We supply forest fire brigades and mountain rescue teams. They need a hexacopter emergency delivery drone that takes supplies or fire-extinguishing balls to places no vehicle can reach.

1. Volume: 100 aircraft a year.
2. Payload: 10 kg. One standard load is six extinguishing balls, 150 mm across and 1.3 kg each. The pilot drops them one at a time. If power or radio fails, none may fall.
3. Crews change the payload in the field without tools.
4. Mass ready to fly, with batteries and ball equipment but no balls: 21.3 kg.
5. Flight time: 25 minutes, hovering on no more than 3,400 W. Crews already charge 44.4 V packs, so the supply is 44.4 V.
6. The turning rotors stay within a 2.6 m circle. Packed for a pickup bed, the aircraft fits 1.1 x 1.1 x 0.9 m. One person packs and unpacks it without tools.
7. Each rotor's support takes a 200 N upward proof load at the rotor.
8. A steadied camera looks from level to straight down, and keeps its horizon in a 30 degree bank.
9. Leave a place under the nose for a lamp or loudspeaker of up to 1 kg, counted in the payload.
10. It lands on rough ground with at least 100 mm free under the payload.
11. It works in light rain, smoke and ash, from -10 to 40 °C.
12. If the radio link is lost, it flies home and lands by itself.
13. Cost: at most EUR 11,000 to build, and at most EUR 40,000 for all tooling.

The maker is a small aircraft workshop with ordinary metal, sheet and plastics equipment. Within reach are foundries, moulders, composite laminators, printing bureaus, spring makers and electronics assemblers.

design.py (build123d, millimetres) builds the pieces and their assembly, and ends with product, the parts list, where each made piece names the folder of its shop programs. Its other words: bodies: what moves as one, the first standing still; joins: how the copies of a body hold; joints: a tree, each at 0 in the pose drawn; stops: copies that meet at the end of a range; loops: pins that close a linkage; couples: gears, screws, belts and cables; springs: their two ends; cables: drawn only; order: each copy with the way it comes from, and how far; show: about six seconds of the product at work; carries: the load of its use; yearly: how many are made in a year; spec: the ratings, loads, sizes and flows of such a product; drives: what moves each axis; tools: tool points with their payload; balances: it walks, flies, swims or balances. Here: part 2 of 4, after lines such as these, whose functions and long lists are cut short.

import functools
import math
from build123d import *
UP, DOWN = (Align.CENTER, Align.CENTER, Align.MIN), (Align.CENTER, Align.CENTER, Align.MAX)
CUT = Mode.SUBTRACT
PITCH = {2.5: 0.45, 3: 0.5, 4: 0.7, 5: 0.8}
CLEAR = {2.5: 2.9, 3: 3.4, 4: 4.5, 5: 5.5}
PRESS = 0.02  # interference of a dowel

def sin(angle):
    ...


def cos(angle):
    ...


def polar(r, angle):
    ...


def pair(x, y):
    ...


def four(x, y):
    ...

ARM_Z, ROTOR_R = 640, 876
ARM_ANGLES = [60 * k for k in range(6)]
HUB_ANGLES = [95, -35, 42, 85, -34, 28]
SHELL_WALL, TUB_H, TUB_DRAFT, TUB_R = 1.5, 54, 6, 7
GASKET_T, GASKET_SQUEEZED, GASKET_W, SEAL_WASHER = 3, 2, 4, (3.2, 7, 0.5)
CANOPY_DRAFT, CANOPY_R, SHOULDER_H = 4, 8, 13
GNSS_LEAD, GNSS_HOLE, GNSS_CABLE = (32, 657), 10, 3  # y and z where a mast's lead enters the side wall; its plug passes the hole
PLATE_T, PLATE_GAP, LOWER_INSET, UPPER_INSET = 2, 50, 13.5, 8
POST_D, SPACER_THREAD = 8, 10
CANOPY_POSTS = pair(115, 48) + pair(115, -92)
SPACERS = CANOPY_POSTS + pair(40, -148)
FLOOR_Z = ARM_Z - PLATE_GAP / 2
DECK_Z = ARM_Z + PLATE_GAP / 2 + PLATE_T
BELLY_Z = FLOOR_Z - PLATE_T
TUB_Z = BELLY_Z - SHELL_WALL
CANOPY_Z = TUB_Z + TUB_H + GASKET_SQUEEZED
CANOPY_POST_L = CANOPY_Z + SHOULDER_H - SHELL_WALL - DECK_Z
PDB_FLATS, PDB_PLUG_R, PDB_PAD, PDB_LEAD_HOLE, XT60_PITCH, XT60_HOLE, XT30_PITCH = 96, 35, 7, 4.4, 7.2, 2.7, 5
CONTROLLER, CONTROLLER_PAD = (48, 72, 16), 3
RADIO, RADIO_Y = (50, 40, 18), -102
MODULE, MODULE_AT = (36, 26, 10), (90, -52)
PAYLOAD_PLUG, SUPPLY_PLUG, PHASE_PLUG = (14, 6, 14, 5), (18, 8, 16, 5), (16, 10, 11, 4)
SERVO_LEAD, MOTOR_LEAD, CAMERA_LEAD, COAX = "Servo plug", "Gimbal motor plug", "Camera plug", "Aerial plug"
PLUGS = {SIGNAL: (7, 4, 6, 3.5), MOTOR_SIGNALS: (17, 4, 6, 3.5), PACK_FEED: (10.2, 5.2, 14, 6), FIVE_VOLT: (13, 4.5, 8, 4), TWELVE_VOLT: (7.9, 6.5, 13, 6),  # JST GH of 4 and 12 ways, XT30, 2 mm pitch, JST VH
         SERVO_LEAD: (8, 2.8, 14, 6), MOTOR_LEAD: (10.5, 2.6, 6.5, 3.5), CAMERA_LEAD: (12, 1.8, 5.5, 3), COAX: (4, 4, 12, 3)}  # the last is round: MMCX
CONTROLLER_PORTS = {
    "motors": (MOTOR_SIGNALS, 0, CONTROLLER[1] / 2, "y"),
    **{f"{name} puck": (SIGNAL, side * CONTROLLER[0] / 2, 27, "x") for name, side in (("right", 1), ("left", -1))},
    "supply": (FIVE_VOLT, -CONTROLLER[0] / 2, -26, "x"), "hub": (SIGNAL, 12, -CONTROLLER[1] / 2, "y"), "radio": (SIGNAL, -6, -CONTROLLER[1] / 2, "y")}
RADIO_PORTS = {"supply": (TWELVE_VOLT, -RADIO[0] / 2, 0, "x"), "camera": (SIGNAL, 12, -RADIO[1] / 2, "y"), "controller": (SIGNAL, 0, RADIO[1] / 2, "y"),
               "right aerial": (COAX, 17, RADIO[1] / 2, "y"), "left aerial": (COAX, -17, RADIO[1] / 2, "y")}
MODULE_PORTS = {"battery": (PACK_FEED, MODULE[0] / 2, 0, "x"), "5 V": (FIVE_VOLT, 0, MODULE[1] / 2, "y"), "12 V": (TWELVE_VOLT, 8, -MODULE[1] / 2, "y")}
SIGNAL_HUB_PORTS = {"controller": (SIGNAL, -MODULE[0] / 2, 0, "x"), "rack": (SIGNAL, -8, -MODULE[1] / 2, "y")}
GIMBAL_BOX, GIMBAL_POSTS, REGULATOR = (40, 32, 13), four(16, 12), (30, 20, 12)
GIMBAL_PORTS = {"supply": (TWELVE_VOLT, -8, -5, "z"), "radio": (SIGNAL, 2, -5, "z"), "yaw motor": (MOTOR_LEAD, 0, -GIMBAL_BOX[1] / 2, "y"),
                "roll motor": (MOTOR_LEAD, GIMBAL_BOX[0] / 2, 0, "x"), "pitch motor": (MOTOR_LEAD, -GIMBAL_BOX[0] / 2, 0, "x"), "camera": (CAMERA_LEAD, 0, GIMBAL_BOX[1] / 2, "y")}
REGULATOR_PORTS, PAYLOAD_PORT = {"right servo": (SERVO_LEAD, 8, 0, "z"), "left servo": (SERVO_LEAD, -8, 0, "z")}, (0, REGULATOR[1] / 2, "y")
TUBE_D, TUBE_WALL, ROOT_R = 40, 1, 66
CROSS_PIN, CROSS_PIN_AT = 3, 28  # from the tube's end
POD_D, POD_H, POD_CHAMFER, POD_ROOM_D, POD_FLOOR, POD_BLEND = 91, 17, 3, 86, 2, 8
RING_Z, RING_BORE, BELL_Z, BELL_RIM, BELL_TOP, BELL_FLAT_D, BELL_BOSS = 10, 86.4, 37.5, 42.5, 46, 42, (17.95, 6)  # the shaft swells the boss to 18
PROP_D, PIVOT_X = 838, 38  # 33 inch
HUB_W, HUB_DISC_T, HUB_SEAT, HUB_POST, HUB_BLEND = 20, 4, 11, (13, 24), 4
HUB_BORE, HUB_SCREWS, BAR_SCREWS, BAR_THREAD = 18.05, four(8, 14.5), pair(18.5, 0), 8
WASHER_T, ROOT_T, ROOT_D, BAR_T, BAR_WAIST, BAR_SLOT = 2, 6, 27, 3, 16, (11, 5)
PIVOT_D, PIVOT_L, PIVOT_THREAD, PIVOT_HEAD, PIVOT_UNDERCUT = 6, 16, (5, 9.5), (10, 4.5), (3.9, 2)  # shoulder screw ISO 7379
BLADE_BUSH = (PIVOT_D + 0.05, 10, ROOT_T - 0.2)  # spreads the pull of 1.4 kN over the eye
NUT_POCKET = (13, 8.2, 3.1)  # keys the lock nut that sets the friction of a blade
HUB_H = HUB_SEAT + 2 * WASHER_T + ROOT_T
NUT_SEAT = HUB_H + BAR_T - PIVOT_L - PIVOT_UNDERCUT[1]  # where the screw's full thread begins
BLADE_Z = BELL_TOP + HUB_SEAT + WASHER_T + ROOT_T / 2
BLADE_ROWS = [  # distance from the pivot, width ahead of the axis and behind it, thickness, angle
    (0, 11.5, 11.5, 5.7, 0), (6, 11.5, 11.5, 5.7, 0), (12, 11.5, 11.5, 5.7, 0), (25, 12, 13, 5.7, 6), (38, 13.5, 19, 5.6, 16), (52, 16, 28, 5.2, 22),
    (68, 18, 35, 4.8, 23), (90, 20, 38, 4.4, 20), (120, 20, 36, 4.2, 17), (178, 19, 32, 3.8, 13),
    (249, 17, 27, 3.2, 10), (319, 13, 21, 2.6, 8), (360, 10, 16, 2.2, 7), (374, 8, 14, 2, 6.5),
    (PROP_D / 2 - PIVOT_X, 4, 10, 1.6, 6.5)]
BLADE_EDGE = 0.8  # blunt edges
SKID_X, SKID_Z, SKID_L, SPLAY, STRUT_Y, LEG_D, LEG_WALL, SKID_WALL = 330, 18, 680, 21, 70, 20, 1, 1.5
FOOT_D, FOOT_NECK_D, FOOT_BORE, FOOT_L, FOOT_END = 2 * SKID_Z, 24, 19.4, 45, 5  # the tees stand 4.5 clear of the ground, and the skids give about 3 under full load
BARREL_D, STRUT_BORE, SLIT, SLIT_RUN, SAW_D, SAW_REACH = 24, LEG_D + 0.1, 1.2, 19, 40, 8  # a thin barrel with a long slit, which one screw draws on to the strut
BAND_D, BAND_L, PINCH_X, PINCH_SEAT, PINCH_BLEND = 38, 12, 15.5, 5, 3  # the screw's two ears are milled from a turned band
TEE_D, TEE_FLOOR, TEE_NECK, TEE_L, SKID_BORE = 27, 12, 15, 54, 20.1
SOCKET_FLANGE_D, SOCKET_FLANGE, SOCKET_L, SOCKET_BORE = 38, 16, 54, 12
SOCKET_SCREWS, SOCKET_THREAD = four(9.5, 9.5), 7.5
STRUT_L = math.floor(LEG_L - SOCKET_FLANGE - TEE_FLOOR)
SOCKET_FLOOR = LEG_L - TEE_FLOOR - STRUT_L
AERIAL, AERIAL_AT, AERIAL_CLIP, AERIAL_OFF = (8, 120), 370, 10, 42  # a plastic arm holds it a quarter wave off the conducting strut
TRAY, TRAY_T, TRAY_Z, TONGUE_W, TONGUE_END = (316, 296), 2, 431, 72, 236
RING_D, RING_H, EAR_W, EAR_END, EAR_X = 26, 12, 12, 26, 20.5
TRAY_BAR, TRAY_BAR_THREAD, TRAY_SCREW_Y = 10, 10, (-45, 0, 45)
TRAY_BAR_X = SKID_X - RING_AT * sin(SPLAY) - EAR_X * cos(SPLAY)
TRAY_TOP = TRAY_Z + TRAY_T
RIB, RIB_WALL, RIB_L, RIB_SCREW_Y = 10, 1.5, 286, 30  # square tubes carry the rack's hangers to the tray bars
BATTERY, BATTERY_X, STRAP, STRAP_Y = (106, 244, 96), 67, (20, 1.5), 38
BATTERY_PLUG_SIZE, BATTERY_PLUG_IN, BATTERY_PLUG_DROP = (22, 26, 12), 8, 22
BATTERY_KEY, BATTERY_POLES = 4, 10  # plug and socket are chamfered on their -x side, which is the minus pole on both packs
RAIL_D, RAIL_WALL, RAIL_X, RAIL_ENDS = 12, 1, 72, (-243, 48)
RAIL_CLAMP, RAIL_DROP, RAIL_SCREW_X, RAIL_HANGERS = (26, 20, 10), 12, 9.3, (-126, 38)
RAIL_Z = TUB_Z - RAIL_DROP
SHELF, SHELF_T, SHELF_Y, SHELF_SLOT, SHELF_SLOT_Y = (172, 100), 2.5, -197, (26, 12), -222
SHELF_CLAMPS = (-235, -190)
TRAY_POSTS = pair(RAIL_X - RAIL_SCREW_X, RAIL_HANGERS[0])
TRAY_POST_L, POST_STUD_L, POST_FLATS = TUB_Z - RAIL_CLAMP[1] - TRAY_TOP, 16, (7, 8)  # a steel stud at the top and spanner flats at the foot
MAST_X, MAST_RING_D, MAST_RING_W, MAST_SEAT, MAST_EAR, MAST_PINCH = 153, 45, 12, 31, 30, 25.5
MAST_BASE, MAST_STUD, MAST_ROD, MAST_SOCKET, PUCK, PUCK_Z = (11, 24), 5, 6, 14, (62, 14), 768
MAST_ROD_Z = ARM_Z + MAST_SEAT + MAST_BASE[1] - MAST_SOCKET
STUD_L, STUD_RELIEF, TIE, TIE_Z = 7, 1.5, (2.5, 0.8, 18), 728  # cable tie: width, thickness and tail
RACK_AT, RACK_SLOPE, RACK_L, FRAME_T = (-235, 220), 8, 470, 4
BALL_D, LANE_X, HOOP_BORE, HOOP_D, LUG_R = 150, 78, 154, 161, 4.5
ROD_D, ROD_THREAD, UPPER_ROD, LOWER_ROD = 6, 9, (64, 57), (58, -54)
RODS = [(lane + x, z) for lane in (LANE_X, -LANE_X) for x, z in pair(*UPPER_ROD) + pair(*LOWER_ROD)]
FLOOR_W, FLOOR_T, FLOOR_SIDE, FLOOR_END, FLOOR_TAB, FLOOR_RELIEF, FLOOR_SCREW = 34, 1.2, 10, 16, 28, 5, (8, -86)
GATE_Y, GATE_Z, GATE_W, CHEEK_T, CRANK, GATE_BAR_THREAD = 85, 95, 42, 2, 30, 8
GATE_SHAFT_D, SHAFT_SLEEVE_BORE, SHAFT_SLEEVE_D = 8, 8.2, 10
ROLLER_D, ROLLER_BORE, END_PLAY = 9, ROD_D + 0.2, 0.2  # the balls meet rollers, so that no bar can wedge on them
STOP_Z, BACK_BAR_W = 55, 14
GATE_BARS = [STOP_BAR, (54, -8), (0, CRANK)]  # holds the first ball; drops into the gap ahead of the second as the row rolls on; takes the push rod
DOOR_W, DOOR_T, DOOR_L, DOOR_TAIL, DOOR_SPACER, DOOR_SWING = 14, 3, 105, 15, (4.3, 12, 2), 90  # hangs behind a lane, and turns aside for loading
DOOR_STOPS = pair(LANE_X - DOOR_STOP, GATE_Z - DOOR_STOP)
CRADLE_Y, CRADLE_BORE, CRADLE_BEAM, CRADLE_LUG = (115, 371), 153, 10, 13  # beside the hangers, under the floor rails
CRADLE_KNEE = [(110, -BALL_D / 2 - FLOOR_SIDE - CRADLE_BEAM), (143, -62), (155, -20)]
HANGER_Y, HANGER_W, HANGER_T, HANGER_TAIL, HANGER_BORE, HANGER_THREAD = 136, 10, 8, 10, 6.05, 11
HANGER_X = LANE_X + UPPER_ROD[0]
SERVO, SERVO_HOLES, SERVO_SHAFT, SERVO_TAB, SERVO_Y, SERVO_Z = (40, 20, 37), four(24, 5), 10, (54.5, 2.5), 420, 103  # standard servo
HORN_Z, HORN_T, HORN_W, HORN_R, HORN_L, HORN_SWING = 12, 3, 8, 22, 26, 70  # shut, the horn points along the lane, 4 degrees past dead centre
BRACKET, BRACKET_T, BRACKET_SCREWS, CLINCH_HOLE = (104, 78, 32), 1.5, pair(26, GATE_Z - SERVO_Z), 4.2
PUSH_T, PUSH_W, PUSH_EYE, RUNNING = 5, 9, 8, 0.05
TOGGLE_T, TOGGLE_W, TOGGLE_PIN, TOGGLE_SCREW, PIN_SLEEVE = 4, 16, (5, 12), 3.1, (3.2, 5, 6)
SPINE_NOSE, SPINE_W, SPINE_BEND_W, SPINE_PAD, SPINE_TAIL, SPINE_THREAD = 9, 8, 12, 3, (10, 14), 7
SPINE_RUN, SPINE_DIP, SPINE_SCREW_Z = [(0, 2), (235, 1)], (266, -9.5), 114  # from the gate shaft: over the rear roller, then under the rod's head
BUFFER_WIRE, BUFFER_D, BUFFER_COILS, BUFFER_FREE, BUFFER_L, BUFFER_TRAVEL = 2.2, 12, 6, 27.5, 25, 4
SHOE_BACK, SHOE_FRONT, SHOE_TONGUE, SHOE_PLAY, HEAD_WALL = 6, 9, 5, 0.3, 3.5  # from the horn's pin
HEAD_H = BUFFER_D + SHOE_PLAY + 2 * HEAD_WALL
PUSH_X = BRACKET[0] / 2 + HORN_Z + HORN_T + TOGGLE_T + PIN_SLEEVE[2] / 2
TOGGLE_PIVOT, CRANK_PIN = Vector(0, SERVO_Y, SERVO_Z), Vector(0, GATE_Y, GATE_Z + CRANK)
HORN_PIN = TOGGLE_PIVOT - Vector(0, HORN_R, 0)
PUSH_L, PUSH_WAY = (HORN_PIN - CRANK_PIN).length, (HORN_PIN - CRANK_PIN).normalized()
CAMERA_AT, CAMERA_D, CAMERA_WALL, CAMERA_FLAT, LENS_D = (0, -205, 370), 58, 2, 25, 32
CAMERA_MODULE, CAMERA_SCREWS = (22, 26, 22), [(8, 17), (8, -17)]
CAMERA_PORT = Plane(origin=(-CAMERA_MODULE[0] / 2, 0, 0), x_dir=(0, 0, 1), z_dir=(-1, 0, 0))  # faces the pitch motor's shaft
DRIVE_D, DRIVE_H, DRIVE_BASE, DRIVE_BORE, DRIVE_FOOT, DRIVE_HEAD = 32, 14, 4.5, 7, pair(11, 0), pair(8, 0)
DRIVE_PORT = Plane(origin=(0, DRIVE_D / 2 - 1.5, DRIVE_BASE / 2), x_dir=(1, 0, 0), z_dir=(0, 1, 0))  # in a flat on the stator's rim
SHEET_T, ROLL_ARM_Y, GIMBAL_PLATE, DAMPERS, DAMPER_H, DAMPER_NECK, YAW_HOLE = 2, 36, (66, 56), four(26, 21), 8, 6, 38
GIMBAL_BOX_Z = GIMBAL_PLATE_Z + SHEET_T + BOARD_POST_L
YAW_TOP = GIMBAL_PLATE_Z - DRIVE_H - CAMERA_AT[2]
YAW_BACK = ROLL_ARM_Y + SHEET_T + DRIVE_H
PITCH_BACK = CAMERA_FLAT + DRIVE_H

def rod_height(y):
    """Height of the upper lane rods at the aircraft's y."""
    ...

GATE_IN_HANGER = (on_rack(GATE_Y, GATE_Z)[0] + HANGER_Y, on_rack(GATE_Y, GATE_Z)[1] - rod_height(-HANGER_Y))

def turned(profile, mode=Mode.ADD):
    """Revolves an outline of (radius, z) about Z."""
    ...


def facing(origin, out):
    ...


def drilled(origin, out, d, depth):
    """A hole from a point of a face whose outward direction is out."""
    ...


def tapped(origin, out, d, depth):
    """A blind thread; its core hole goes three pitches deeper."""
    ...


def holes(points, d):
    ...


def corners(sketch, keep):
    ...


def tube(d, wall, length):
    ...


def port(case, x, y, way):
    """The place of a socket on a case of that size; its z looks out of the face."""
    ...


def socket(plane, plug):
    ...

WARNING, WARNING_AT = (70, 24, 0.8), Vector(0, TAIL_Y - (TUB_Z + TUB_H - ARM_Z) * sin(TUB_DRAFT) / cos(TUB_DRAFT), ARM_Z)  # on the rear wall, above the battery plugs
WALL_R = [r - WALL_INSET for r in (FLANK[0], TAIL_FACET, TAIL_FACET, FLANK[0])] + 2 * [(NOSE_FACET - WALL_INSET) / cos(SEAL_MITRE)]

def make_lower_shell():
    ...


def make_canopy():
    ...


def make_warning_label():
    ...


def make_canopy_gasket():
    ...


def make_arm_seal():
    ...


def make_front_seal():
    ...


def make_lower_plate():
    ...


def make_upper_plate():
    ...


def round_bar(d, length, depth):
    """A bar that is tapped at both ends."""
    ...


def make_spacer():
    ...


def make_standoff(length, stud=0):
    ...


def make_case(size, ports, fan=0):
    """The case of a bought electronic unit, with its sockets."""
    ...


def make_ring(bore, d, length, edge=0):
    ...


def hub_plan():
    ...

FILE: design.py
def nut_pockets():
    with BuildSketch() as pockets:
        with Locations(*pair(PIVOT_X, 0)):
            RectangleRounded(*NUT_POCKET)
    return pockets.sketch


def make_hub():
    with BuildPart() as hub:
        extrude(hub_plan(), HUB_DISC_T)
        with BuildSketch():
            SlotCenterToCenter(2 * PIVOT_X, HUB_W)
        extrude(amount=HUB_SEAT)
        Box(2 * HUB_POST[1], HUB_W, HUB_H, align=UP)
        with Locations((0, 0, HUB_DISC_T)):
            Box(2 * HUB_POST[0], HUB_W, HUB_H, align=UP, mode=CUT)
        for d, points in ((HUB_BORE, [(0, 0)]), (CLEAR[3], HUB_SCREWS), (PIVOT_D + 0.1, pair(PIVOT_X, 0))):
            with Locations(*points):
                Cylinder(d / 2, HUB_H, align=UP, mode=CUT)
        extrude(nut_pockets(), NUT_SEAT, mode=CUT)
        for x, y in BAR_SCREWS:
            tapped((x, y, HUB_H), (0, 0, 1), 3, BAR_THREAD)
    return hub.part


def make_hub_bar():
    with BuildPart() as bar:
        with BuildSketch() as plan:
            Rectangle(2 * PIVOT_X, BAR_WAIST)
            with Locations(*pair(PIVOT_X, 0)):
                Circle(HUB_W / 2)
            fillet(corners(plan, lambda x, y: abs(abs(y) - BAR_WAIST / 2) < 0.01), 15)
            with Locations(*pair(BAR_SLOT[0] / 2 + 2, 0)):
                SlotOverall(*BAR_SLOT, mode=CUT)
            holes(BAR_SCREWS, CLEAR[3])
            holes(pair(PIVOT_X, 0), PIVOT_D + 0.25)
        extrude(amount=BAR_T)
    return bar.part


def chord_ends(x, ahead, behind, thickness, angle, hand):
    """Leading and trailing edge of a blade section."""
    slope = sin(angle) / cos(angle)
    return Vector(x, hand * ahead, ahead * slope), Vector(x, -hand * behind, -behind * slope)


def blade_section(row, hand):
    nose, tail = chord_ends(*row, hand)
    swell, top_share = row[3] - BLADE_EDGE, 0.5 if row[4] == 0 else 0.8
    steps = [(0, 0), (0.06, 0.55), (0.3, 1), (0.65, 0.7), (1, 0)]
    skins = [[nose + (tail - nose) * t + Vector(0, 0, way * (BLADE_EDGE / 2 + share * swell * full)) for t, full in steps]
             for way, share in ((1, top_share), (-1, 1 - top_share))]
    curves = [Edge.make_spline(points, parameters=[0, 0.12, 0.36, 0.68, 1]) for points in skins]
    return Face(Wire([curves[0], Edge.make_line(skins[0][-1], skins[1][-1]), curves[1], Edge.make_line(skins[1][0], skins[0][0])]))


def blade(hand):
    with BuildPart() as part:
        loft([blade_section(row, hand) for row in BLADE_ROWS])
        turned([(0, -ROOT_T / 2), (ROOT_D / 2 - 0.05, -ROOT_T / 2), (ROOT_D / 2, 0), (ROOT_D / 2 - 0.05, ROOT_T / 2), (0, ROOT_T / 2)])
        Cylinder(BLADE_BUSH[1] / 2 + 0.05, 2 * ROOT_T, mode=CUT)
    return part.part


def make_anticlockwise_blade():
    return blade(1)


def make_clockwise_blade():
    return blade(-1)


# Landing gear
def pinch_plan():
    with BuildSketch() as plan:
        Rectangle(BAND_D, 2 * PINCH_SEAT, align=(Align.MIN, Align.CENTER))
        Circle(BAND_D / 2, mode=Mode.INTERSECT)
        Circle(BARREL_D / 2)
        fillet(corners(plan, lambda x, y: 0 < x < BARREL_D / 2 and abs(y) > 1), PINCH_BLEND)
    return plan.sketch


def pinch_band(z, way):
    """Gives a barrel that ends at z its ears, slit and screw. way: 1 if the mouth is at the top."""
    middle = z - way * BAND_L / 2
    with BuildSketch(Plane.XY.offset(middle)) as ears:
        add(pinch_plan())
        Circle(BARREL_D / 2 - 1, mode=CUT)
    extrude(ears.sketch, BAND_L / 2, both=True)
    with BuildSketch(Plane.XZ) as cut:
        with Locations((SAW_REACH + SAW_D / 2, z - way * SLIT_RUN / 2)):
            SlotCenterToCenter(SLIT_RUN, SAW_D, rotation=90)
    extrude(cut.sketch, SLIT / 2, both=True, mode=CUT)
    drilled((PINCH_X, PINCH_SEAT, middle), (0, 1, 0), CLEAR[3], PINCH_SEAT)
    drilled((PINCH_X, 0, middle), (0, 1, 0), 3, PINCH_SEAT)


def socket_profile():
    flange, barrel, bore, top = SOCKET_FLANGE_D / 2, BARREL_D / 2, STRUT_BORE / 2, 8
    outside = [(barrel, -SOCKET_L), (barrel, -SOCKET_FLANGE), (flange, -SOCKET_FLANGE), (flange, top)]
    return outside, [(bore + 0.5, -SOCKET_L), (bore, 0.5 - SOCKET_L), (bore, -SOCKET_FLOOR), (SOCKET_BORE / 2, -SOCKET_FLOOR), (SOCKET_BORE / 2, top)]


def make_leg_socket():
    outside, bore = socket_profile()
    seat = Plane(Rot(0, SPLAY, 0))
    with BuildPart() as socket:
        turned(outside + bore[::-1])
        split(bisect_by=seat, keep=Keep.BOTTOM)
        for point in SOCKET_SCREWS:
            tapped(seat.from_local_coords(point), seat.z_dir, 4, SOCKET_THREAD)
        pinch_band(-SOCKET_L, -1)
    return socket.part


def make_skid_tee():
    r, barrel, bore = TEE_D / 2, BARREL_D / 2, STRUT_BORE / 2
    with BuildPart() as tee:
        turned([(0, 0), (r, 0), (r, TEE_NECK), (barrel, TEE_NECK), (barrel, TEE_L), (bore + 0.5, TEE_L), (bore, TEE_L - 0.5), (bore, TEE_FLOOR), (0, TEE_FLOOR)])
        Sphere(r, arc_size2=0, align=DOWN)
        drilled((0, r, 0), (0, 1, 0), SKID_BORE, TEE_D)
        drilled((0, 0, TEE_FLOOR), (0, 0, 1), CLEAR[3], TEE_FLOOR)
        drilled((0, 0, 0), (0, 0, 1), 3, TEE_D)
        pinch_band(TEE_L, 1)
    return tee.part


def make_strut():
    return make_ring(LEG_D - 2 * LEG_WALL, LEG_D, STRUT_L)


def make_skid():
    with BuildPart() as skid:
        tube(LEG_D, SKID_WALL, SKID_L)
        for y in (STRUT_Y, -STRUT_Y):
            drilled((LEG_D / 2, 0, SKID_L / 2 + y), (1, 0, 0), 3.2, LEG_D)
    return skid.part


def make_foot():
    r, bore = FOOT_D / 2, FOOT_BORE / 2
    with BuildPart() as foot:
        turned([(0, FOOT_END), (r - 4, FOOT_END), (r, FOOT_END - 4), (r, -14), (FOOT_NECK_D / 2 + 0.5, -24), (FOOT_NECK_D / 2, FOOT_END - FOOT_L), (bore, FOOT_END - FOOT_L), (bore, 0), (0, 0)])
    return foot.part


def make_aerial():
    d, length = AERIAL
    with BuildPart() as aerial:
        Cylinder(LEG_D / 2 + 1.5, AERIAL_CLIP, align=UP)
        Box(AERIAL_OFF, d - 2, AERIAL_CLIP, align=(Align.MIN, Align.CENTER, Align.MIN))
        Cylinder(LEG_D / 2, AERIAL_CLIP, align=UP, mode=CUT)
        Box(LEG_D, 0.8 * LEG_D, AERIAL_CLIP, align=(Align.MAX, Align.CENTER, Align.MIN), mode=CUT)
        with Locations((AERIAL_OFF, 0, AERIAL_CLIP)):
            Cylinder(d / 2, length, align=DOWN)
    return aerial.part


# Tray and rails
def tray_collar_plan():
    with BuildSketch() as plan:
        Circle(RING_D / 2)
        Rectangle(EAR_END, EAR_W, align=(Align.MAX, Align.CENTER))
        fillet(corners(plan, lambda x, y: -RING_D / 2 < x < 0), 3.5)
        Circle(LEG_D / 2, mode=CUT)
    return plan.sketch


def make_tray_collar():
    with BuildPart() as collar:
        extrude(tray_collar_plan(), RING_H / 2, both=True)
        Box(2 * EAR_END, SLIT, RING_H, align=(Align.MAX, Align.CENTER, Align.CENTER), mode=CUT)
        drilled((-EAR_X, EAR_W / 2, 0), (0, 1, 0), CLEAR[4], EAR_W)
    return collar.part


TRAY_BAR_L = 2 * STRUT_Y - EAR_W


def make_tray_bar():
    with BuildPart() as bar:
        Box(TRAY_BAR, TRAY_BAR_L, TRAY_BAR)
        for way in (1, -1):
            tapped((0, way * TRAY_BAR_L / 2, 0), (0, way, 0), 4, TRAY_BAR_THREAD)
        for y in TRAY_SCREW_Y:
            drilled((0, y, TRAY_BAR / 2), (0, 0, 1), 4, TRAY_BAR)
    return bar.part


def make_tray_rib():
    with BuildPart() as rib:
        Box(RIB, RIB_L, RIB)
        Box(RIB - 2 * RIB_WALL, RIB_L, RIB - 2 * RIB_WALL, mode=CUT)
        for d, y in ((CLEAR[4], HANGER_Y), (CLEAR[3], RIB_SCREW_Y)):
            with Locations((0, y), (0, -y)):
                Cylinder(d / 2, RIB, mode=CUT)
    return rib.part


RIB_SCREWS = four(HANGER_X, RIB_SCREW_Y)
STRAP_SLOTS = [(s * BATTERY_X + e * (BATTERY[0] + STRAP[1]) / 2, y) for s in (1, -1) for e in (1, -1) for y in (STRAP_Y, -STRAP_Y)]
TRAY_SCREWS = [(s * TRAY_BAR_X, y) for s in (1, -1) for y in TRAY_SCREW_Y]
TRAY_HOLES = {CLEAR[3]: TRAY_POSTS + RIB_SCREWS, CLEAR[4]: TRAY_SCREWS + four(HANGER_X, HANGER_Y),
              DAMPER_NECK: [(x, y + CAMERA_AT[1]) for x, y in DAMPERS], YAW_HOLE: [CAMERA_AT[:2]]}


def make_tray():
    with BuildPart() as tray:
        with BuildSketch() as plan:
            Rectangle(*TRAY)
            Rectangle(TONGUE_W, TONGUE_END, align=(Align.CENTER, Align.MAX))
            fillet(plan.vertices(), 8)
            with Locations(*four(TRAY[0] / 2, STRUT_Y)):
                RectangleRounded(34, 28, 5, mode=CUT)
            with Locations(*STRAP_SLOTS):
                SlotOverall(STRAP[0] + 1, 4, rotation=90, mode=CUT)
            for d, points in TRAY_HOLES.items():
                holes(points, d)
        extrude(amount=TRAY_T)
    return tray.part


def make_tray_post():
    with BuildPart() as post:
        add(round_bar(POST_D, TRAY_POST_L, ROD_THREAD))
        with Locations(*pair((POST_FLATS[0] + POST_D) / 2, 0)):
            Box(POST_D, POST_D, POST_FLATS[1], align=UP, mode=CUT)
    return post.part


def make_rail():
    return make_ring(RAIL_D - 2 * RAIL_WALL, RAIL_D, RAIL_ENDS[1] - RAIL_ENDS[0])


def rail_clamp_plan():
    with BuildSketch() as plan:
        with Locations((0, RAIL_DROP - RAIL_CLAMP[1] / 2)):
            RectangleRounded(*RAIL_CLAMP[:2], 1)
        Circle(RAIL_D / 2, mode=CUT)
    return plan.sketch


def make_rail_clamp():
    width, height, thick = RAIL_CLAMP
    with BuildPart() as clamp:
        extrude(rail_clamp_plan(), thick / 2, both=True)
        Box(width, SLIT, thick, align=(Align.MIN, Align.CENTER, Align.CENTER), mode=CUT)
        for x, _ in pair(RAIL_SCREW_X, 0):
            drilled((x, RAIL_DROP, 0), (0, 1, 0), 3, height)
        drilled((RAIL_SCREW_X, RAIL_DROP - height, 0), (0, -1, 0), CLEAR[3], height - RAIL_DROP)
    return clamp.part


SHELF_HOLES = [(s * RAIL_X + u, y - SHELF_Y) for s in (1, -1) for y in SHELF_CLAMPS for u in (RAIL_SCREW_X, -RAIL_SCREW_X)]


def make_accessory_plate():
    with BuildPart() as plate:
        with BuildSketch():
            RectangleRounded(*SHELF, 4)
            holes(SHELF_HOLES, CLEAR[3])
            with Locations((0, SHELF_SLOT_Y - SHELF_Y)):
                RectangleRounded(*SHELF_SLOT, 3, mode=CUT)
        extrude(amount=SHELF_T)
    return plate.part


def battery_key(plane, less=0):
    with BuildSketch(plane) as section:
        Rectangle(BATTERY_PLUG_SIZE[0], BATTERY_PLUG_SIZE[2] - less)
        chamfer(section.vertices().group_by(Axis.X)[0], BATTERY_KEY)
    return section.sketch


def make_battery():
    width, length, height = BATTERY
    with BuildPart() as battery:
        Box(*BATTERY, align=UP)
        fillet(battery.edges().filter_by(Axis.Y), 4)
        with Locations((0, -length / 2, height / 2)):
            Box(width - 8, 3, height - 8, mode=CUT)
        mouth = Plane.XZ.offset(-length / 2).shift_origin((0, length / 2, height - BATTERY_PLUG_DROP))
        extrude(battery_key(mouth, 2 * PRESS), BATTERY_PLUG_IN, dir=(0, -1, 0), mode=CUT)  # socket
    return battery.part


def make_battery_plug():
    with BuildPart() as plug:
        extrude(battery_key(Plane.XZ), BATTERY_PLUG_SIZE[1], dir=(0, 1, 0))
    return plug.part


def make_strap():
    width, thick = STRAP
    with BuildPart() as strap:
        with BuildSketch(Plane.XZ):
            RectangleRounded(BATTERY[0] + 2 * thick, BATTERY[2] + TRAY_T + 2 * thick, thick + 0.5)
            RectangleRounded(BATTERY[0], BATTERY[2] + TRAY_T, 0.5, mode=CUT)
        extrude(amount=width / 2, both=True)
    return strap.part


# GNSS masts
def mast_collar_plan():
    with BuildSketch() as plan:
        Circle(MAST_RING_D / 2)
        with Locations((0, (MAST_SEAT - MAST_EAR) / 2)):
            Rectangle(EAR_W, MAST_SEAT + MAST_EAR)
        fillet(corners(plan, lambda x, y: 1 < abs(y) < MAST_RING_D / 2), 3.5)
        Circle(TUBE_D / 2, mode=CUT)
    return plan.sketch


def make_mast_collar():
    with BuildPart() as collar:
        extrude(mast_collar_plan(), MAST_RING_W / 2, both=True)
        Box(SLIT, MAST_EAR, MAST_RING_W, align=(Align.CENTER, Align.MAX, Align.CENTER), mode=CUT)
        drilled((EAR_W / 2, -MAST_PINCH, 0), (1, 0, 0), 3, EAR_W)
        drilled((EAR_W / 2, -MAST_PINCH, 0), (1, 0, 0), CLEAR[3], EAR_W / 2)
        drilled((0, MAST_SEAT, 0), (0, 1, 0), MAST_STUD, MAST_SEAT)
    return collar.part


def make_mast_foot():
    (d, length), stud, neck = MAST_BASE, MAST_STUD / 2, MAST_STUD / 2 - 0.8 * PITCH[MAST_STUD]
    with BuildPart() as foot:
        turned([(0, -STUD_L), (stud - 0.4, -STUD_L), (stud, 0.4 - STUD_L), (stud, -STUD_RELIEF), (neck, -STUD_RELIEF), (neck, 0),
                (d / 2, 0), (d / 2, length - 0.5), (d / 2 - 0.5, length), (0, length)])
        drilled((0, 0, length), (0, 0, 1), MAST_ROD + 0.1, MAST_SOCKET)
    return foot.part


def make_cable_tie():
    """Round the mast and the lead behind it."""
    width, thick, tail = TIE
    with BuildPart() as tie:
        with BuildSketch():
            with Locations((0, GNSS_CABLE / 2)):
                SlotCenterToCenter(GNSS_CABLE, MAST_ROD + 2 * thick, rotation=90)
            with Locations((-MAST_ROD / 2, GNSS_CABLE / 2)):
                Rectangle(3.5, 4, align=(Align.MAX, Align.CENTER))
                Rectangle(tail, thick, align=(Align.MAX, Align.CENTER))
            with Locations((0, GNSS_CABLE / 2)):
                SlotCenterToCenter(GNSS_CABLE, MAST_ROD, rotation=90, mode=CUT)
        extrude(amount=width / 2, both=True)
    return tie.part


def make_mast():
    with BuildPart() as mast:
        Cylinder(MAST_ROD / 2, PUCK_Z - MAST_ROD_Z, align=UP)
    return mast.part


def make_puck():
    d, h = PUCK
    with BuildPart() as puck:
        Cylinder(d / 2, h, align=UP)
        fillet(puck.edges().sort_by(Axis.Z)[-1], 8)
        fillet(puck.edges().sort_by(Axis.Z)[0], 4)
        Cylinder(MAST_ROD / 2 + 2, 10, align=DOWN)
        drilled((0, 0, -10), (0, 0, -1), MAST_ROD + 0.1, 10)
    return puck.part


# Rack
FLOOR_SCREWS = [(lane + x, z) for lane in (LANE_X, -LANE_X) for x, z in pair(*FLOOR_SCREW)]


def lane_frame(rear):
    lanes = pair(LANE_X, 0)
    with BuildPart() as frame:
        with BuildSketch():
            with Locations(*lanes):
                Circle(HOOP_D / 2)
            with Locations(*RODS):
                Circle(LUG_R)
            with Locations(*[(lane + s * (UPPER_ROD[0] - 3), UPPER_ROD[1] - 2.5) for lane, _ in lanes for s in (1, -1)]):
                Circle(LUG_R)
            with Locations(*pair(LANE_X, FLOOR_SCREW[1] + 3)):
                RectangleRounded(2 * FLOOR_SCREW[0] + 9, 15, 4)
            if rear:  # carries the servos, the spines' tails and the doors
                with Locations((0, GATE_Z)):
                    RectangleRounded(2 * LANE_X + BACK_BAR_W, BACK_BAR_W, 4)
                with Locations(*pair(BRACKET[0] / 2 - 17, GATE_Z - 16)):
                    Rectangle(10, 34)
                with Locations(*pair(LANE_X - 6, GATE_Z)):
                    Rectangle(BACK_BAR_W + 12, 24, align=(Align.CENTER, Align.MAX))
                with Locations(*pair(PUSH_X, (GATE_Z + SPINE_SCREW_Z) / 2)):
                    SlotCenterToCenter(SPINE_SCREW_Z - GATE_Z, BACK_BAR_W, rotation=90)
            holes(lanes, HOOP_BORE)
            with Locations(*RODS):
                Circle(ROD_D / 2)
            if rear:
                holes(pair(LANE_X, GATE_Z), CLEAR[4])
                holes(DOOR_STOPS, 4)
                holes([(x, GATE_Z) for x, _ in BRACKET_SCREWS] + pair(PUSH_X, SPINE_SCREW_Z), CLEAR[3])
            holes(RODS + FLOOR_SCREWS, CLEAR[3])
        extrude(amount=FRAME_T)
    return frame.part


def make_front_hoop():
    return lane_frame(False)


def make_rear_frame():
    return lane_frame(True)


def make_lane_door():
    with BuildPart() as door:
        with BuildSketch():
            with Locations((0, (DOOR_TAIL - DOOR_L) / 2)):
                RectangleRounded(DOOR_W, DOOR_L + DOOR_TAIL, 4)
            holes([(0, 0)], 4.25)
        extrude(amount=DOOR_T)
    return door.part


def make_cradle():
    """Takes the balls' weight from the floor rails straight up to the hangers, and off the thin hoops."""
    lanes, rail_foot, (rod_x, rod_z) = pair(LANE_X, 0), -BALL_D / 2 - FLOOR_SIDE, UPPER_ROD
    with BuildPart() as cradle:
        with BuildSketch():
            Polygon(*CRADLE_KNEE, *[(-x, z) for x, z in reversed(CRADLE_KNEE)], align=None)
            with Locations(*lanes):
                Circle(HOOP_D / 2)
            with Locations((0, rod_z)):
                Rectangle(4 * HOOP_D, HOOP_D, align=(Align.CENTER, Align.MIN), mode=CUT)
            with Locations((0, rail_foot)):
                RectangleRounded(2 * LANE_X + FLOOR_W + 5, 2 * HOOP_D, 2, align=(Align.CENTER, Align.MIN), mode=CUT)
            Rectangle(2 * HANGER_X - CRADLE_LUG + 1, HOOP_D, align=(Align.CENTER, Align.MIN), mode=CUT)
            with Locations(*pair(HANGER_X, rod_z), *pair(HANGER_X - 2, rod_z - 5)):
                Circle(CRADLE_LUG / 2)
            holes(lanes, CRADLE_BORE)
            holes(pair(HANGER_X, rod_z), ROD_D + 0.25)
            holes(pair(LANE_X + LOWER_ROD[0], LOWER_ROD[1]), ROD_D + 1)
        extrude(amount=FRAME_T)
    return cradle.part


LANE_L = RACK_L - 2 * FRAME_T
GATE_SHAFT_L = 2 * HANGER_X - HANGER_T
GATE_BAR_L = GATE_W - 2 * CHEEK_T

SHAFT_SLEEVES = (2 * LANE_X - GATE_W - 0.4, GATE_SHAFT_L / 2 - LANE_X - GATE_W / 2 - 0.2)
ROLLER_L = GATE_BAR_L - 3 * END_PLAY
CRANK_SLEEVES = [(GATE_BAR_L - PUSH_T) / 2 + s * (PUSH_X - LANE_X) - END_PLAY for s in (1, -1)]  # inboard and outboard of the push rod, and of the spine


def tapped_rod(d, length):
    with BuildPart() as rod:
        Cylinder(d / 2, length, align=UP)
        tapped((0, 0, 0), (0, 0, -1), 3, ROD_THREAD)
        tapped((0, 0, length), (0, 0, 1), 3, ROD_THREAD)
    return rod.part


def make_lane_rod():
    return tapped_rod(ROD_D, LANE_L)


def make_gate_shaft():
    return tapped_rod(GATE_SHAFT_D, GATE_SHAFT_L)


def make_gate_bar():
    return round_bar(ROD_D, GATE_BAR_L, GATE_BAR_THREAD)


def make_crank_bar():
    return tapped_rod(GATE_SHAFT_D, GATE_BAR_L)


def make_gate_roller():
    return make_ring(ROLLER_BORE, ROLLER_D, ROLLER_L)


def make_short_crank_sleeve():
    return make_ring(SHAFT_SLEEVE_BORE, SHAFT_SLEEVE_D, CRANK_SLEEVES[0])


def make_long_crank_sleeve():
    return make_ring(SHAFT_SLEEVE_BORE, SHAFT_SLEEVE_D, CRANK_SLEEVES[1])


def make_middle_sleeve():
    return make_ring(SHAFT_SLEEVE_BORE, SHAFT_SLEEVE_D, SHAFT_SLEEVES[0])


def make_end_sleeve():
    return make_ring(SHAFT_SLEEVE_BORE, SHAFT_SLEEVE_D, SHAFT_SLEEVES[1])


def bent_section(plane, points, t):
    """Bent sheet seen along its bends: points run along the middle of the sheet, and the inside radius is t."""
    with BuildSketch(plane) as section:
        with BuildLine():
            FilletPolyline(*points, radius=1.5 * t)
        trace(line_width=t)
    return section.sketch


def make_floor_rail():
    t, side, end = FLOOR_T, (FLOOR_W - FLOOR_T) / 2, (LANE_L - FLOOR_T) / 2
    with BuildPart() as rail:
        extrude(bent_section(Plane.XZ, [(-side, -FLOOR_SIDE), (-side, -t / 2), (side, -t / 2), (side, -FLOOR_SIDE)], t), LANE_L / 2 - FLOOR_RELIEF, both=True)
        extrude(bent_section(Plane.YZ, [(-end, -FLOOR_END), (-end, -t / 2), (end, -t / 2), (end, -FLOOR_END)], t), FLOOR_TAB / 2, both=True)
        for x, z in pair(*FLOOR_SCREW):
            drilled((x, LANE_L / 2, z + BALL_D / 2), (0, 1, 0), CLEAR[3], LANE_L)
    return rail.part


def hanger(y, gate):
    """Seen from the side, about the lane rod that it carries."""
    top = TRAY_Z - rod_height(y)
    with BuildPart() as part:
        with BuildSketch() as plan:
            with Locations((0, -HANGER_TAIL)):
                Rectangle(HANGER_W, top + HANGER_TAIL, align=(Align.CENTER, Align.MIN))
            if gate:
                with Locations((gate[0] / 2, gate[1])):
                    SlotCenterToCenter(-gate[0], HANGER_W)
                fillet(corners(plan, lambda u, v: abs(u + HANGER_W / 2) < 0.01 and 0 < v < top - 1), 4)
                holes([gate], CLEAR[3])
        extrude(amount=HANGER_T / 2, both=True)
        way = Vector(*polar(1, RACK_SLOPE))
        drilled(way * HANGER_W, way, HANGER_BORE, 2 * HANGER_W)
        drilled((0, -HANGER_TAIL, 0), (0, -1, 0), 3, HANGER_TAIL)
        tapped((0, top, 0), (0, 1, 0), 4, HANGER_THREAD)
    return part.part


def make_front_hanger():
    return hanger(-HANGER_Y, GATE_IN_HANGER)


def make_rear_hanger():
    return hanger(HANGER_Y, None)


def limb(start, end, width):
    """A bar with round ends, between two points of a sketch."""
    run = Vector(end) - Vector(start)
    with Locations(Vector(start) + run / 2):
        SlotCenterToCenter(run.length, width, rotation=math.degrees(math.atan2(run.Y, run.X)))


def make_gate_cheek():
    """A web leads the ball's push straight from the front roller to the crank."""
    front, _, crank = GATE_BARS
    with BuildPart() as cheek:
        with BuildSketch():
            Circle(GATE_SHAFT_D / 2 + 5)
            for start, end in [((0, 0), bar) for bar in GATE_BARS] + [(front, crank)]:
                limb(start, end, 9)
            Polygon((0, 0), crank, front, align=None)
            holes(GATE_BARS, CLEAR[3])
            holes([(0, 0)], GATE_SHAFT_D + RUNNING)
        extrude(amount=CHEEK_T)
    return cheek.part


def make_push_rod():
    """From the horn's pin; the window in its head holds the shoe and the spring."""
    window = SHOE_BACK + SHOE_FRONT + BUFFER_L
    with BuildPart() as rod:
        with BuildSketch() as plan:
            limb((-PUSH_L, 0), (0, 0), PUSH_W)
            with Locations((-PUSH_L, 0)):
                Circle(PUSH_EYE)
            with Locations((SHOE_BACK - window / 2, 0)):
                RectangleRounded(window + 2 * HEAD_WALL, HEAD_H, HEAD_WALL)
                Rectangle(window, BUFFER_D + SHOE_PLAY, mode=CUT)
            fillet(corners(plan, lambda x, y: abs(abs(y) - PUSH_W / 2) < 0.01), 1.5)
            holes([(-PUSH_L, 0)], GATE_SHAFT_D + RUNNING)
        extrude(amount=PUSH_T / 2, both=True)
    return rod.part


def make_buffer_shoe():
    with BuildPart() as shoe:
        with BuildSketch() as plan:
            with Locations((SHOE_BACK, 0)):
                Rectangle(SHOE_BACK + SHOE_FRONT, BUFFER_D, align=(Align.MAX, Align.CENTER))
            Rectangle(SHOE_FRONT + BUFFER_L - BUFFER_TRAVEL, SHOE_TONGUE, align=(Align.MAX, Align.CENTER))
            fillet(corners(plan, lambda x, y: abs(x + SHOE_FRONT) > 0.01), 0.8)
            holes([(0, 0)], PIN_SLEEVE[1] + RUNNING)
        extrude(amount=PUSH_T / 2, both=True)
    return shoe.part


def make_buffer_spring():
    return make_ring(BUFFER_D - 2 * BUFFER_WIRE, BUFFER_D, BUFFER_L)


def make_toggle_link():
    with BuildPart() as link:
        with BuildSketch():
            limb((0, 0), (HORN_R, 0), TOGGLE_W)
            holes([(0, 0)], TOGGLE_PIN[0] + RUNNING)
            holes([(HORN_R, 0)], TOGGLE_SCREW)
        extrude(amount=TOGGLE_T)
    return link.part


SPINE_PIVOT, SPINE_END = (SERVO_Y - GATE_Y, SERVO_Z - GATE_Z), (RACK_L - FRAME_T - GATE_Y, SPINE_SCREW_Z - GATE_Z)


def make_gate_spine():
    """Seen from the side, about the gate shaft. Its two reamed holes time the gate, and its pad under the rod's head is the toggle's stop."""
    (high, long), knee = SPINE_TAIL, (SPINE_PIVOT[0], SPINE_DIP[1])
    beam = [*[(*place, SPINE_W) for place in SPINE_RUN], (*SPINE_DIP, SPINE_BEND_W), (*knee, SPINE_BEND_W)]
    tail = [(*SPINE_PIVOT, SPINE_W), (SPINE_END[0] - long, SPINE_END[1], high), (*SPINE_END, high)]
    pad = HORN_PIN + PUSH_WAY.rotate(Axis.X, -90) * (HEAD_H / 2 + SPINE_PAD)
    with BuildPart() as spine:
        with BuildSketch():
            Circle(SPINE_NOSE)
            for rows in (beam, tail):
                Polygon(*[(x, y - w / 2) for x, y, w in rows], *[(x, y + w / 2) for x, y, w in reversed(rows)], align=None)
            limb(knee, SPINE_PIVOT, SPINE_BEND_W)
            with Locations((pad.Y - GATE_Y, pad.Z - GATE_Z)):
                Circle(SPINE_PAD)
            holes([(0, 0)], GATE_SHAFT_D + RUNNING)
            holes([SPINE_PIVOT], TOGGLE_PIN[0] - PRESS)
        extrude(amount=PUSH_T / 2, both=True)
        tapped((*SPINE_END, 0), (1, 0, 0), 3, SPINE_THREAD)
    return spine.part


SERVO_MIDDLE, SERVO_WINDOW = SERVO_Y + SERVO_SHAFT - RACK_L + FRAME_T, (SERVO[0] + 0.6, SERVO[1] + 0.6)


def make_servo_bracket():
    """Takes only the servos' torque, and gives enough for each servo to line up with its toggle's pivot."""
    (width, length, height), t = BRACKET, BRACKET_T
    side = (width - t) / 2
    with BuildPart() as bracket:
        extrude(bent_section(Plane.XY, [(-side, -length), (-side, -t / 2), (side, -t / 2), (side, -length)], t), height / 2, both=True)
        with BuildSketch(Plane.YZ):
            with Locations((SERVO_MIDDLE, 0)):
                Rectangle(*SERVO_WINDOW)
                with Locations(*SERVO_HOLES):
                    Circle(CLINCH_HOLE / 2)
        extrude(amount=width, both=True, mode=CUT)
        for x, z in BRACKET_SCREWS:
            drilled((x, 0, z), (0, 1, 0), CLEAR[3], t)
    return bracket.part


def make_servo_regulator():
    with BuildPart() as regulator:
        add(make_case(REGULATOR, REGULATOR_PORTS))
        socket(port(REGULATOR, *PAYLOAD_PORT), PAYLOAD_PLUG)
    return regulator.part


def make_servo():
    length, width, height = SERVO
    with BuildPart() as servo:
        with Locations((SERVO_SHAFT, 0, HORN_Z - 2)):
            Box(length, width, height, align=DOWN)
        with BuildSketch():
            with Locations((SERVO_SHAFT, 0)):
                Rectangle(SERVO_TAB[0], width - 2)
                holes(SERVO_HOLES, CLEAR[3])
        extrude(amount=SERVO_TAB[1])
        drilled((0, 0, HORN_Z - 2), (0, 0, 1), 6.1, 6)
    return servo.part


def make_servo_horn():
    with BuildPart() as horn:
        with BuildSketch(Plane.XY.offset(HORN_Z)):
            Circle(6)
            with Locations((HORN_L / 2, 0)):
                SlotCenterToCenter(HORN_L, HORN_W)
            holes([(HORN_R, 0)], 3)
        extrude(amount=HORN_T)
        with Locations((0, 0, HORN_Z)):
            Cylinder(3, 8, align=DOWN)
    return horn.part


def make_fire_ball():
    with BuildPart() as ball:
        Sphere(BALL_D / 2)
    return ball.part


# Gimbal
def make_gimbal_stator():
    with BuildPart() as stator:
        turned([(DRIVE_BORE / 2, 0), (DRIVE_D / 2, 0), (DRIVE_D / 2, DRIVE_BASE), (13.5, DRIVE_BASE), (13.5, 9.5), (DRIVE_BORE / 2, 9.5)])
        split(bisect_by=DRIVE_PORT, keep=Keep.BOTTOM)
        socket(DRIVE_PORT, PLUGS[MOTOR_LEAD])
        for x, y in DRIVE_FOOT:
            drilled((x, y, 0), (0, 0, -1), 2.5, 4)
    return stator.part


def make_gimbal_rotor():
    with BuildPart() as rotor:
        turned([(13.6, 4.9), (DRIVE_D / 2, 4.9), (DRIVE_D / 2, DRIVE_H - 1), (DRIVE_D / 2 - 1, DRIVE_H), (DRIVE_BORE / 2, DRIVE_H), (DRIVE_BORE / 2, 9.6), (13.6, 9.6)])
        for x, y in DRIVE_HEAD:
            drilled((x, y, DRIVE_H), (0, 0, 1), 2.5, 3.8)
    return rotor.part


def make_gimbal_plate():
    with BuildPart() as plate:
        with BuildSketch():
            RectangleRounded(*GIMBAL_PLATE, 7)
            holes(DAMPERS, DAMPER_NECK)
            holes(DRIVE_FOOT, CLEAR[2.5])
            holes(GIMBAL_POSTS, CLEAR[3])
            holes([(0, 0)], DRIVE_BORE + 1)
        extrude(amount=SHEET_T)
    return plate.part


def make_lead_bush():
    bore, r = DRIVE_BORE / 2 - 0.1, DRIVE_BORE / 2 + 0.5
    with BuildPart() as bush:
        turned([(bore, 0), (r, 0), (r, SHEET_T), (r + 1, SHEET_T), (r + 1, SHEET_T + 0.8), (bore, SHEET_T + 0.8)])
    return bush.part


def motor_seat(plane, screws):
    """Rounds the end of a gimbal arm about a motor, and gives it the motor's holes. The arm comes from the plane's +y."""
    with BuildSketch(plane) as seat:
        Rectangle(DRIVE_D + 2, DRIVE_D, align=(Align.CENTER, Align.MAX))
        Circle(DRIVE_D / 2, mode=CUT)
        Circle(DRIVE_BORE / 2 + 0.5)
        with Locations(*screws):
            Circle(CLEAR[2.5] / 2)
    extrude(seat.sketch, SHEET_T, both=True, mode=CUT)


def make_yaw_arm():
    r, top, back = DRIVE_D / 2, YAW_TOP - SHEET_T / 2, YAW_BACK + SHEET_T / 2
    with BuildPart() as arm:
        extrude(bent_section(Plane.YZ, [(-r, top), (back, top), (back, -r)], SHEET_T), r, both=True)
        motor_seat(Plane((0, 0, top), (1, 0, 0), (0, 0, 1)), DRIVE_HEAD)
        motor_seat(Plane((0, back, 0), (1, 0, 0), (0, -1, 0)), DRIVE_FOOT)
    return arm.part


def make_roll_arm():
    r, side, back = DRIVE_D / 2, -PITCH_BACK - SHEET_T / 2, ROLL_ARM_Y + SHEET_T / 2
    with BuildPart() as arm:
        extrude(bent_section(Plane.XY, [(side, -r), (side, back), (r, back)], SHEET_T), r, both=True)
        motor_seat(Plane((side, 0, 0), (0, 0, 1), (-1, 0, 0)), DRIVE_FOOT)
        motor_seat(Plane((0, back, 0), (0, 0, 1), (0, -1, 0)), DRIVE_HEAD)
    return arm.part


def camera_half(side):
    r = CAMERA_D / 2
    with BuildPart() as half:
        Sphere(r)
        split(bisect_by=Plane.YZ.offset(-CAMERA_FLAT))
        with BuildPart(mode=CUT):  # the room inside, less two ribs round the module and the screw bosses
            Sphere(r - CAMERA_WALL)
            split(bisect_by=Plane.YZ.offset(CAMERA_WALL - CAMERA_FLAT))
            with Locations((0, -8, 0), (0, 8, 0)):
                Box(CAMERA_D, 2, CAMERA_D, mode=CUT)
            with Locations(*[(0, y, z) for y, z in CAMERA_SCREWS]):
                Cylinder(3.5, CAMERA_D, rotation=(0, 90, 0), mode=CUT)
        Box(*CAMERA_MODULE, mode=CUT)
        drilled((0, -r, 0), (0, -1, 0), LENS_D, r - CAMERA_MODULE[1] / 2)
        with Locations(Plane(origin=(-3, *polar(r, 118)), x_dir=(1, 0, 0), z_dir=(0, *polar(1, 118)))):  # vent
            Box(20, 5, 12, mode=CUT)
        split(bisect_by=Plane.YZ, keep=Keep.TOP if side > 0 else Keep.BOTTOM)
        for y, z in CAMERA_SCREWS:
            if side > 0:
                drilled((r, y, z), (1, 0, 0), 2.5, r)
                drilled((r, y, z), (1, 0, 0), 4.8, r - 3)
            else:
                drilled((0, y, z), (1, 0, 0), 1.7, 8)
        if side < 0:
            drilled((-CAMERA_FLAT, 0, 0), (-1, 0, 0), DRIVE_BORE + 1, CAMERA_WALL)
            for z, _ in DRIVE_HEAD:
                drilled((-CAMERA_FLAT, 0, z), (-1, 0, 0), CLEAR[2.5], CAMERA_WALL)
    return half.part


def make_camera_left_shell():
    return camera_half(-1)


def make_camera_right_shell():
    return camera_half(1)


def make_camera_module():
    with BuildPart() as module:
        Box(*CAMERA_MODULE)
        with Locations(facing((0, -CAMERA_MODULE[1] / 2, 0), (0, -1, 0))):
            Cylinder(LENS_D / 2, CAMERA_D / 2 - CAMERA_MODULE[1] / 2, align=UP)
        drilled((0, -CAMERA_D / 2, 0), (0, -1, 0), LENS_D - 4, 2)
        socket(CAMERA_PORT, PLUGS[CAMERA_LEAD])
    return module.part


def make_damper():
    neck, lip, top = DAMPER_NECK / 2, DAMPER_NECK / 2 + 1, DAMPER_H + SHEET_T
    with BuildPart() as damper:
        turned([(1, -TRAY_T - 1.5), (lip, -TRAY_T - 1), (lip, -TRAY_T), (neck, -TRAY_T), (neck, 0), (4.5, 0), (6, DAMPER_H / 3), (6, 2 * DAMPER_H / 3),
                (4.5, DAMPER_H), (neck, DAMPER_H), (neck, top), (lip, top), (lip, top + 1), (1, top + 1.5)])
    return damper.part


def make_gimbal_controller():
    """Stands on posts, so that the leads from the yaw motor's shaft pass under it to their sockets."""
    with BuildPart() as box:
        add(make_case(GIMBAL_BOX, GIMBAL_PORTS))
        for x, y in GIMBAL_POSTS:
            drilled((x, y, 0), (0, 0, -1), CLEAR[3], GIMBAL_BOX[2])
    return box.part


# Standard parts
def make_screw(kind, d, length):
    """kind: "cap" ISO 4762, "button" ISO 7380, "pan" ISO 7045 or a tapping screw, "thumb" DIN 464."""
    head, high = {"cap": {3: (5.5, 3), 4: (7, 4)}, "button": {2.5: (4.7, 1.5), 3: (5.7, 1.65), 4: (7.6, 2.2), 5: (9.5, 2.75)},
                  "pan": {2.2: (4.2, 1.8)}, "thumb": {4: (16, 9.5)}}[kind][d]
    r, rim = d / 2, head / 2
    crown = {"cap": [(rim, 0), (rim, high - 0.3), (rim - 0.3, high)], "thumb": [(d, 0), (d, 6), (rim, 6), (rim, high)]}.get(
        kind, [(rim, 0), (rim, 0.2 * high), (0.8 * rim, 0.65 * high), (0.45 * rim, high)])
    with BuildPart() as screw:
        turned([(0, -length), (0.77 * r, -length), (r, 0.12 * d - length), (r, 0), *crown, (0, high)])
        if kind != "thumb":
            with BuildSketch(Plane.XY.offset(high)):
                RegularPolygon((0.4 if kind == "cap" else 0.31) * d, 6, major_radius=False)
            extrude(amount=-0.55 * high, mode=CUT)
    return screw.part


def make_shoulder_screw():  # ISO 7379
    (head, high), (d, length), r = PIVOT_HEAD, PIVOT_THREAD, PIVOT_D / 2
    end, neck, start = -PIVOT_L - length, PIVOT_UNDERCUT[0] / 2, -PIVOT_L - PIVOT_UNDERCUT[1]
    with BuildPart() as screw:
        turned([(0, end), (0.4 * d, end), (d / 2, end + 0.6), (d / 2, start), (neck, start), (neck, -PIVOT_L), (r, -PIVOT_L), (r, 0),
                (head / 2, 0), (head / 2, high - 0.5), (head / 2 - 0.5, high), (0, high)])
        with BuildSketch(Plane.XY.offset(high)):
            RegularPolygon(1.5, 6, major_radius=False)
        extrude(amount=-2.5, mode=CUT)
    return screw.part


def make_o_ring(bore, cord):
    with BuildPart() as ring:
        Torus((bore + cord) / 2, cord / 2)
    return ring.part


def make_lock_nut(d):  # ISO 10511
    flats, steel, high = {3: (5.5, 2.4, 4), 4: (7, 3.2, 5), 5: (8, 4.7, 6.2)}[d]
    with BuildPart() as nut:
        with BuildSketch():
            RegularPolygon(flats / 2, 6, major_radius=False)
        extrude(amount=steel)
        Cylinder(0.47 * flats, high, align=UP)
        Cylinder(d / 2, high, align=UP, mode=CUT)
    return nut.part


def make_clinch_nut():
    shank = CLINCH_HOLE / 2
    with BuildPart() as nut:
        turned([(1.5, -0.9), (shank, -0.9), (shank, 0), (3.15, 0), (3.15, 1.5), (1.5, 1.5)])
    return nut.part


def make_pin(d, length):  # ISO 2338
    with BuildPart() as pin:
        Cylinder(d / 2, length, align=UP)
        chamfer(pin.edges().filter_by(GeomType.CIRCLE), d / 10)
    return pin.part


def make_cross_pin():  # ISO 2338, as fitted
    """Once it is pressed in, both ends are dressed flush with the tube and polished: the lock sleeve's lip and O-ring slide over them."""
    with BuildPart() as pin:
        Cylinder(CROSS_PIN / 2, TUBE_D, align=UP)
        with Locations((0, 0, TUBE_D / 2)):
            Cylinder(TUBE_D / 2, TUBE_D, rotation=(0, 90, 0), mode=Mode.INTERSECT)
    return pin.part


def make_set_screw(d, length):  # ISO 4026
    with BuildPart() as screw:
        Cylinder(d / 2, length, align=DOWN)
        chamfer(screw.edges().sort_by(Axis.Z)[0], 0.12 * d)
    return screw.part


# Where things lie
X, Y, Z = Vector(1, 0, 0), Vector(0, 1, 0), Vector(0, 0, 1)
SIDES = (1, -1)


def seat(origin, out, x=None):
    """A place whose z points along out."""
    return Plane(origin=origin, x_dir=x, z_dir=out).location


def at(places, piece):
    return [place * piece for place in places]


def within(frames, *places):
    return [frame * place for frame in frames for place in places]


def level(points, z, out=Z):
    return [seat((x, y, z), out, X) for x, y in points]


ARMS = [Pos(0, 0, ARM_Z) * Rot(0, 0, angle) for angle in ARM_ANGLES]
PODS = within(ARMS, Pos(ROTOR_R, 0, 0))
ROTORS = [Pos(pod.position) * Rot(0, 0, angle) for pod, angle in zip(PODS, HUB_ANGLES)]
HUBS = within(ROTORS, Pos(0, 0, BELL_TOP))
BLADES = [Rot(0, 0, turn) * Pos(PIVOT_X, 0, BLADE_Z) for turn in (0, 180)]
MASTS = within(ARMS[::3], Pos(MAST_X, 0, 0))
LEGS = [Pos(x, y, SKID_Z) * Rot(0, 0, 0 if x > 0 else 180) * Rot(0, -SPLAY, 0) for x, y in four(SKID_X, STRUT_Y)]
AERIAL_LEGS = LEGS[::2]  # behind the right rear strut and ahead of the left front one, so that each covers the other's shadow
SKIDS = [Pos(side * SKID_X, 0, SKID_Z) * Rot(0, 0, 90 - 90 * side) * Rot(0, -SPLAY, 0) for side in SIDES]
RAIL_CLAMPS = [seat((side * RAIL_X, y, RAIL_Z), Y * -side, X * side) for y in RAIL_HANGERS for side in SIDES]
RAIL_CLAMPS += [seat((side * RAIL_X, y, RAIL_Z), Y * side, X * side) for y in SHELF_CLAMPS for side in SIDES]
RACK = Pos(0, *RACK_AT) * Rot(RACK_SLOPE, 0, 0)
GATES = [RACK * seat((side * LANE_X, GATE_Y, GATE_Z), X, Y) for side in SIDES]
SERVOS = [RACK * seat(TOGGLE_PIVOT + X * side * BRACKET[0] / 2, X * side, Y) for side in SIDES]
HORNS = [RACK * seat(TOGGLE_PIVOT + X * side * BRACKET[0] / 2, X * side, -Y) for side in SIDES]
PUSH_RODS = [RACK * seat(HORN_PIN + X * side * PUSH_X, X, PUSH_WAY) for side in SIDES]
SPINES = [RACK * seat((side * PUSH_X, GATE_Y, GATE_Z), X, Y) for side in SIDES]
TOGGLE_Z = [HORN_Z + HORN_T, HORN_Z + HORN_T + TOGGLE_T + PIN_SLEEVE[2]]  # the two links, from the bracket
HANGERS = [seat((side * HANGER_X, y, rod_height(y)), X, Y) for y in (-HANGER_Y, HANGER_Y) for side in SIDES]
CAMERA = Pos(CAMERA_AT)
GIMBAL_AXES = [((0, 0, YAW_TOP + DRIVE_H), -Z, X, X), ((0, YAW_BACK, 0), -Y, X, Z), ((-PITCH_BACK, 0, 0), X, -Z, Z)]
GIMBAL_POSTS_AT = [(x, y + CAMERA_AT[1]) for x, y in GIMBAL_POSTS]
GIMBAL_STATORS = [CAMERA * seat(origin, way, foot) for origin, way, foot, _ in GIMBAL_AXES]
GIMBAL_ROTORS = [CAMERA * seat(origin, way, head) for origin, way, _, head in GIMBAL_AXES]
PLUG_R = PDB_PLUG_R - 2
BATTERY_PLUG = (BATTERY[1] / 2 - BATTERY_PLUG_IN, TRAY_TOP + BATTERY[2] - BATTERY_PLUG_DROP)
SPEED_CONTROLLERS = within(PODS, Pos(0, 0, POD_FLOOR - POD_H))
DOORS = [RACK * seat((side * LANE_X, RACK_L, GATE_Z), Y, -X) for side in SIDES]
UNITS = {  # place, size and sockets
    "Flight controller": (Pos(0, 0, DECK_Z + CONTROLLER_PAD), CONTROLLER, CONTROLLER_PORTS),
    "Radio": (Pos(0, RADIO_Y, DECK_Z), RADIO, RADIO_PORTS),
    "Power module": (Pos(-MODULE_AT[0], MODULE_AT[1], DECK_Z), MODULE, MODULE_PORTS),
    "Signal hub": (Pos(*MODULE_AT, DECK_Z), MODULE, SIGNAL_HUB_PORTS),
    "Gimbal controller": (Pos(0, CAMERA_AT[1], GIMBAL_BOX_Z), GIMBAL_BOX, GIMBAL_PORTS),
    "Servo regulator": (RACK * seat((0, RACK_L - FRAME_T - BRACKET_T, SERVO_Z), -Y, X), REGULATOR, REGULATOR_PORTS)}
SOCKETS = {(unit, use): (plug, place * port(size, *where).location) for unit, (place, size, ports) in UNITS.items() for use, (plug, *where) in ports.items()}
PLUG_PLACES = {name: [place for plug, place in SOCKETS.values() if plug == name] for name in PLUGS}
DRIVE_SOCKETS, CAMERA_SOCKET = within(GIMBAL_STATORS, DRIVE_PORT.location), CAMERA * CAMERA_PORT.location
PAYLOAD_SOCKET = UNITS["Servo regulator"][0] * port(REGULATOR, *PAYLOAD_PORT).location

if __name__ == "__main__":
    screw, nut, pin, washer = functools.cache(make_screw), make_lock_nut(3), make_pin, make_ring
    assembly = Compound(children=[
        Pos(0, 0, BELLY_Z) * make_lower_plate(),  # Lower plate-1
        Pos(0, 0, DECK_Z - PLATE_T) * make_upper_plate(),  # Upper plate-1
        Pos(0, 0, TUB_Z) * make_lower_shell(),  # Lower shell-1
        seat(WARNING_AT, (0, cos(TUB_DRAFT), -sin(TUB_DRAFT)), X) * make_warning_label(),  # Warning label-1
        Pos(0, 0, TUB_Z + TUB_H) * make_canopy_gasket(),  # Canopy gasket-1
        Pos(0, 0, CANOPY_Z) * make_canopy(),  # Canopy-1
        *at(level(CANOPY_POSTS, DECK_Z), make_standoff(CANOPY_POST_L, 8)),  # Canopy post
        *at(level(CANOPY_POSTS, CANOPY_Z + SHOULDER_H), washer(*SEAL_WASHER)),  # Sealing washer
        *at(level(CANOPY_POSTS, CANOPY_Z + SHOULDER_H + SEAL_WASHER[2]), screw("button", 3, 6)),  # Canopy screw
        *at(level(SPACERS, FLOOR_Z), make_spacer()),  # Spacer
        *at(level(SPACERS, TUB_Z, -Z) + level(SPACERS[4:], DECK_Z), screw("button", 3, 10)),  # Spacer screw
        *at([ARMS[k] * seat((WALL_R[k], 0, 0), X, Y) for k in range(4)], make_arm_seal()),  # Arm seal
        *at([ARMS[k] * seat((WALL_R[k], 0, 0), X, Y * way) for k, way in ((4, 1), (5, -1))], make_front_seal()),  # Front seal
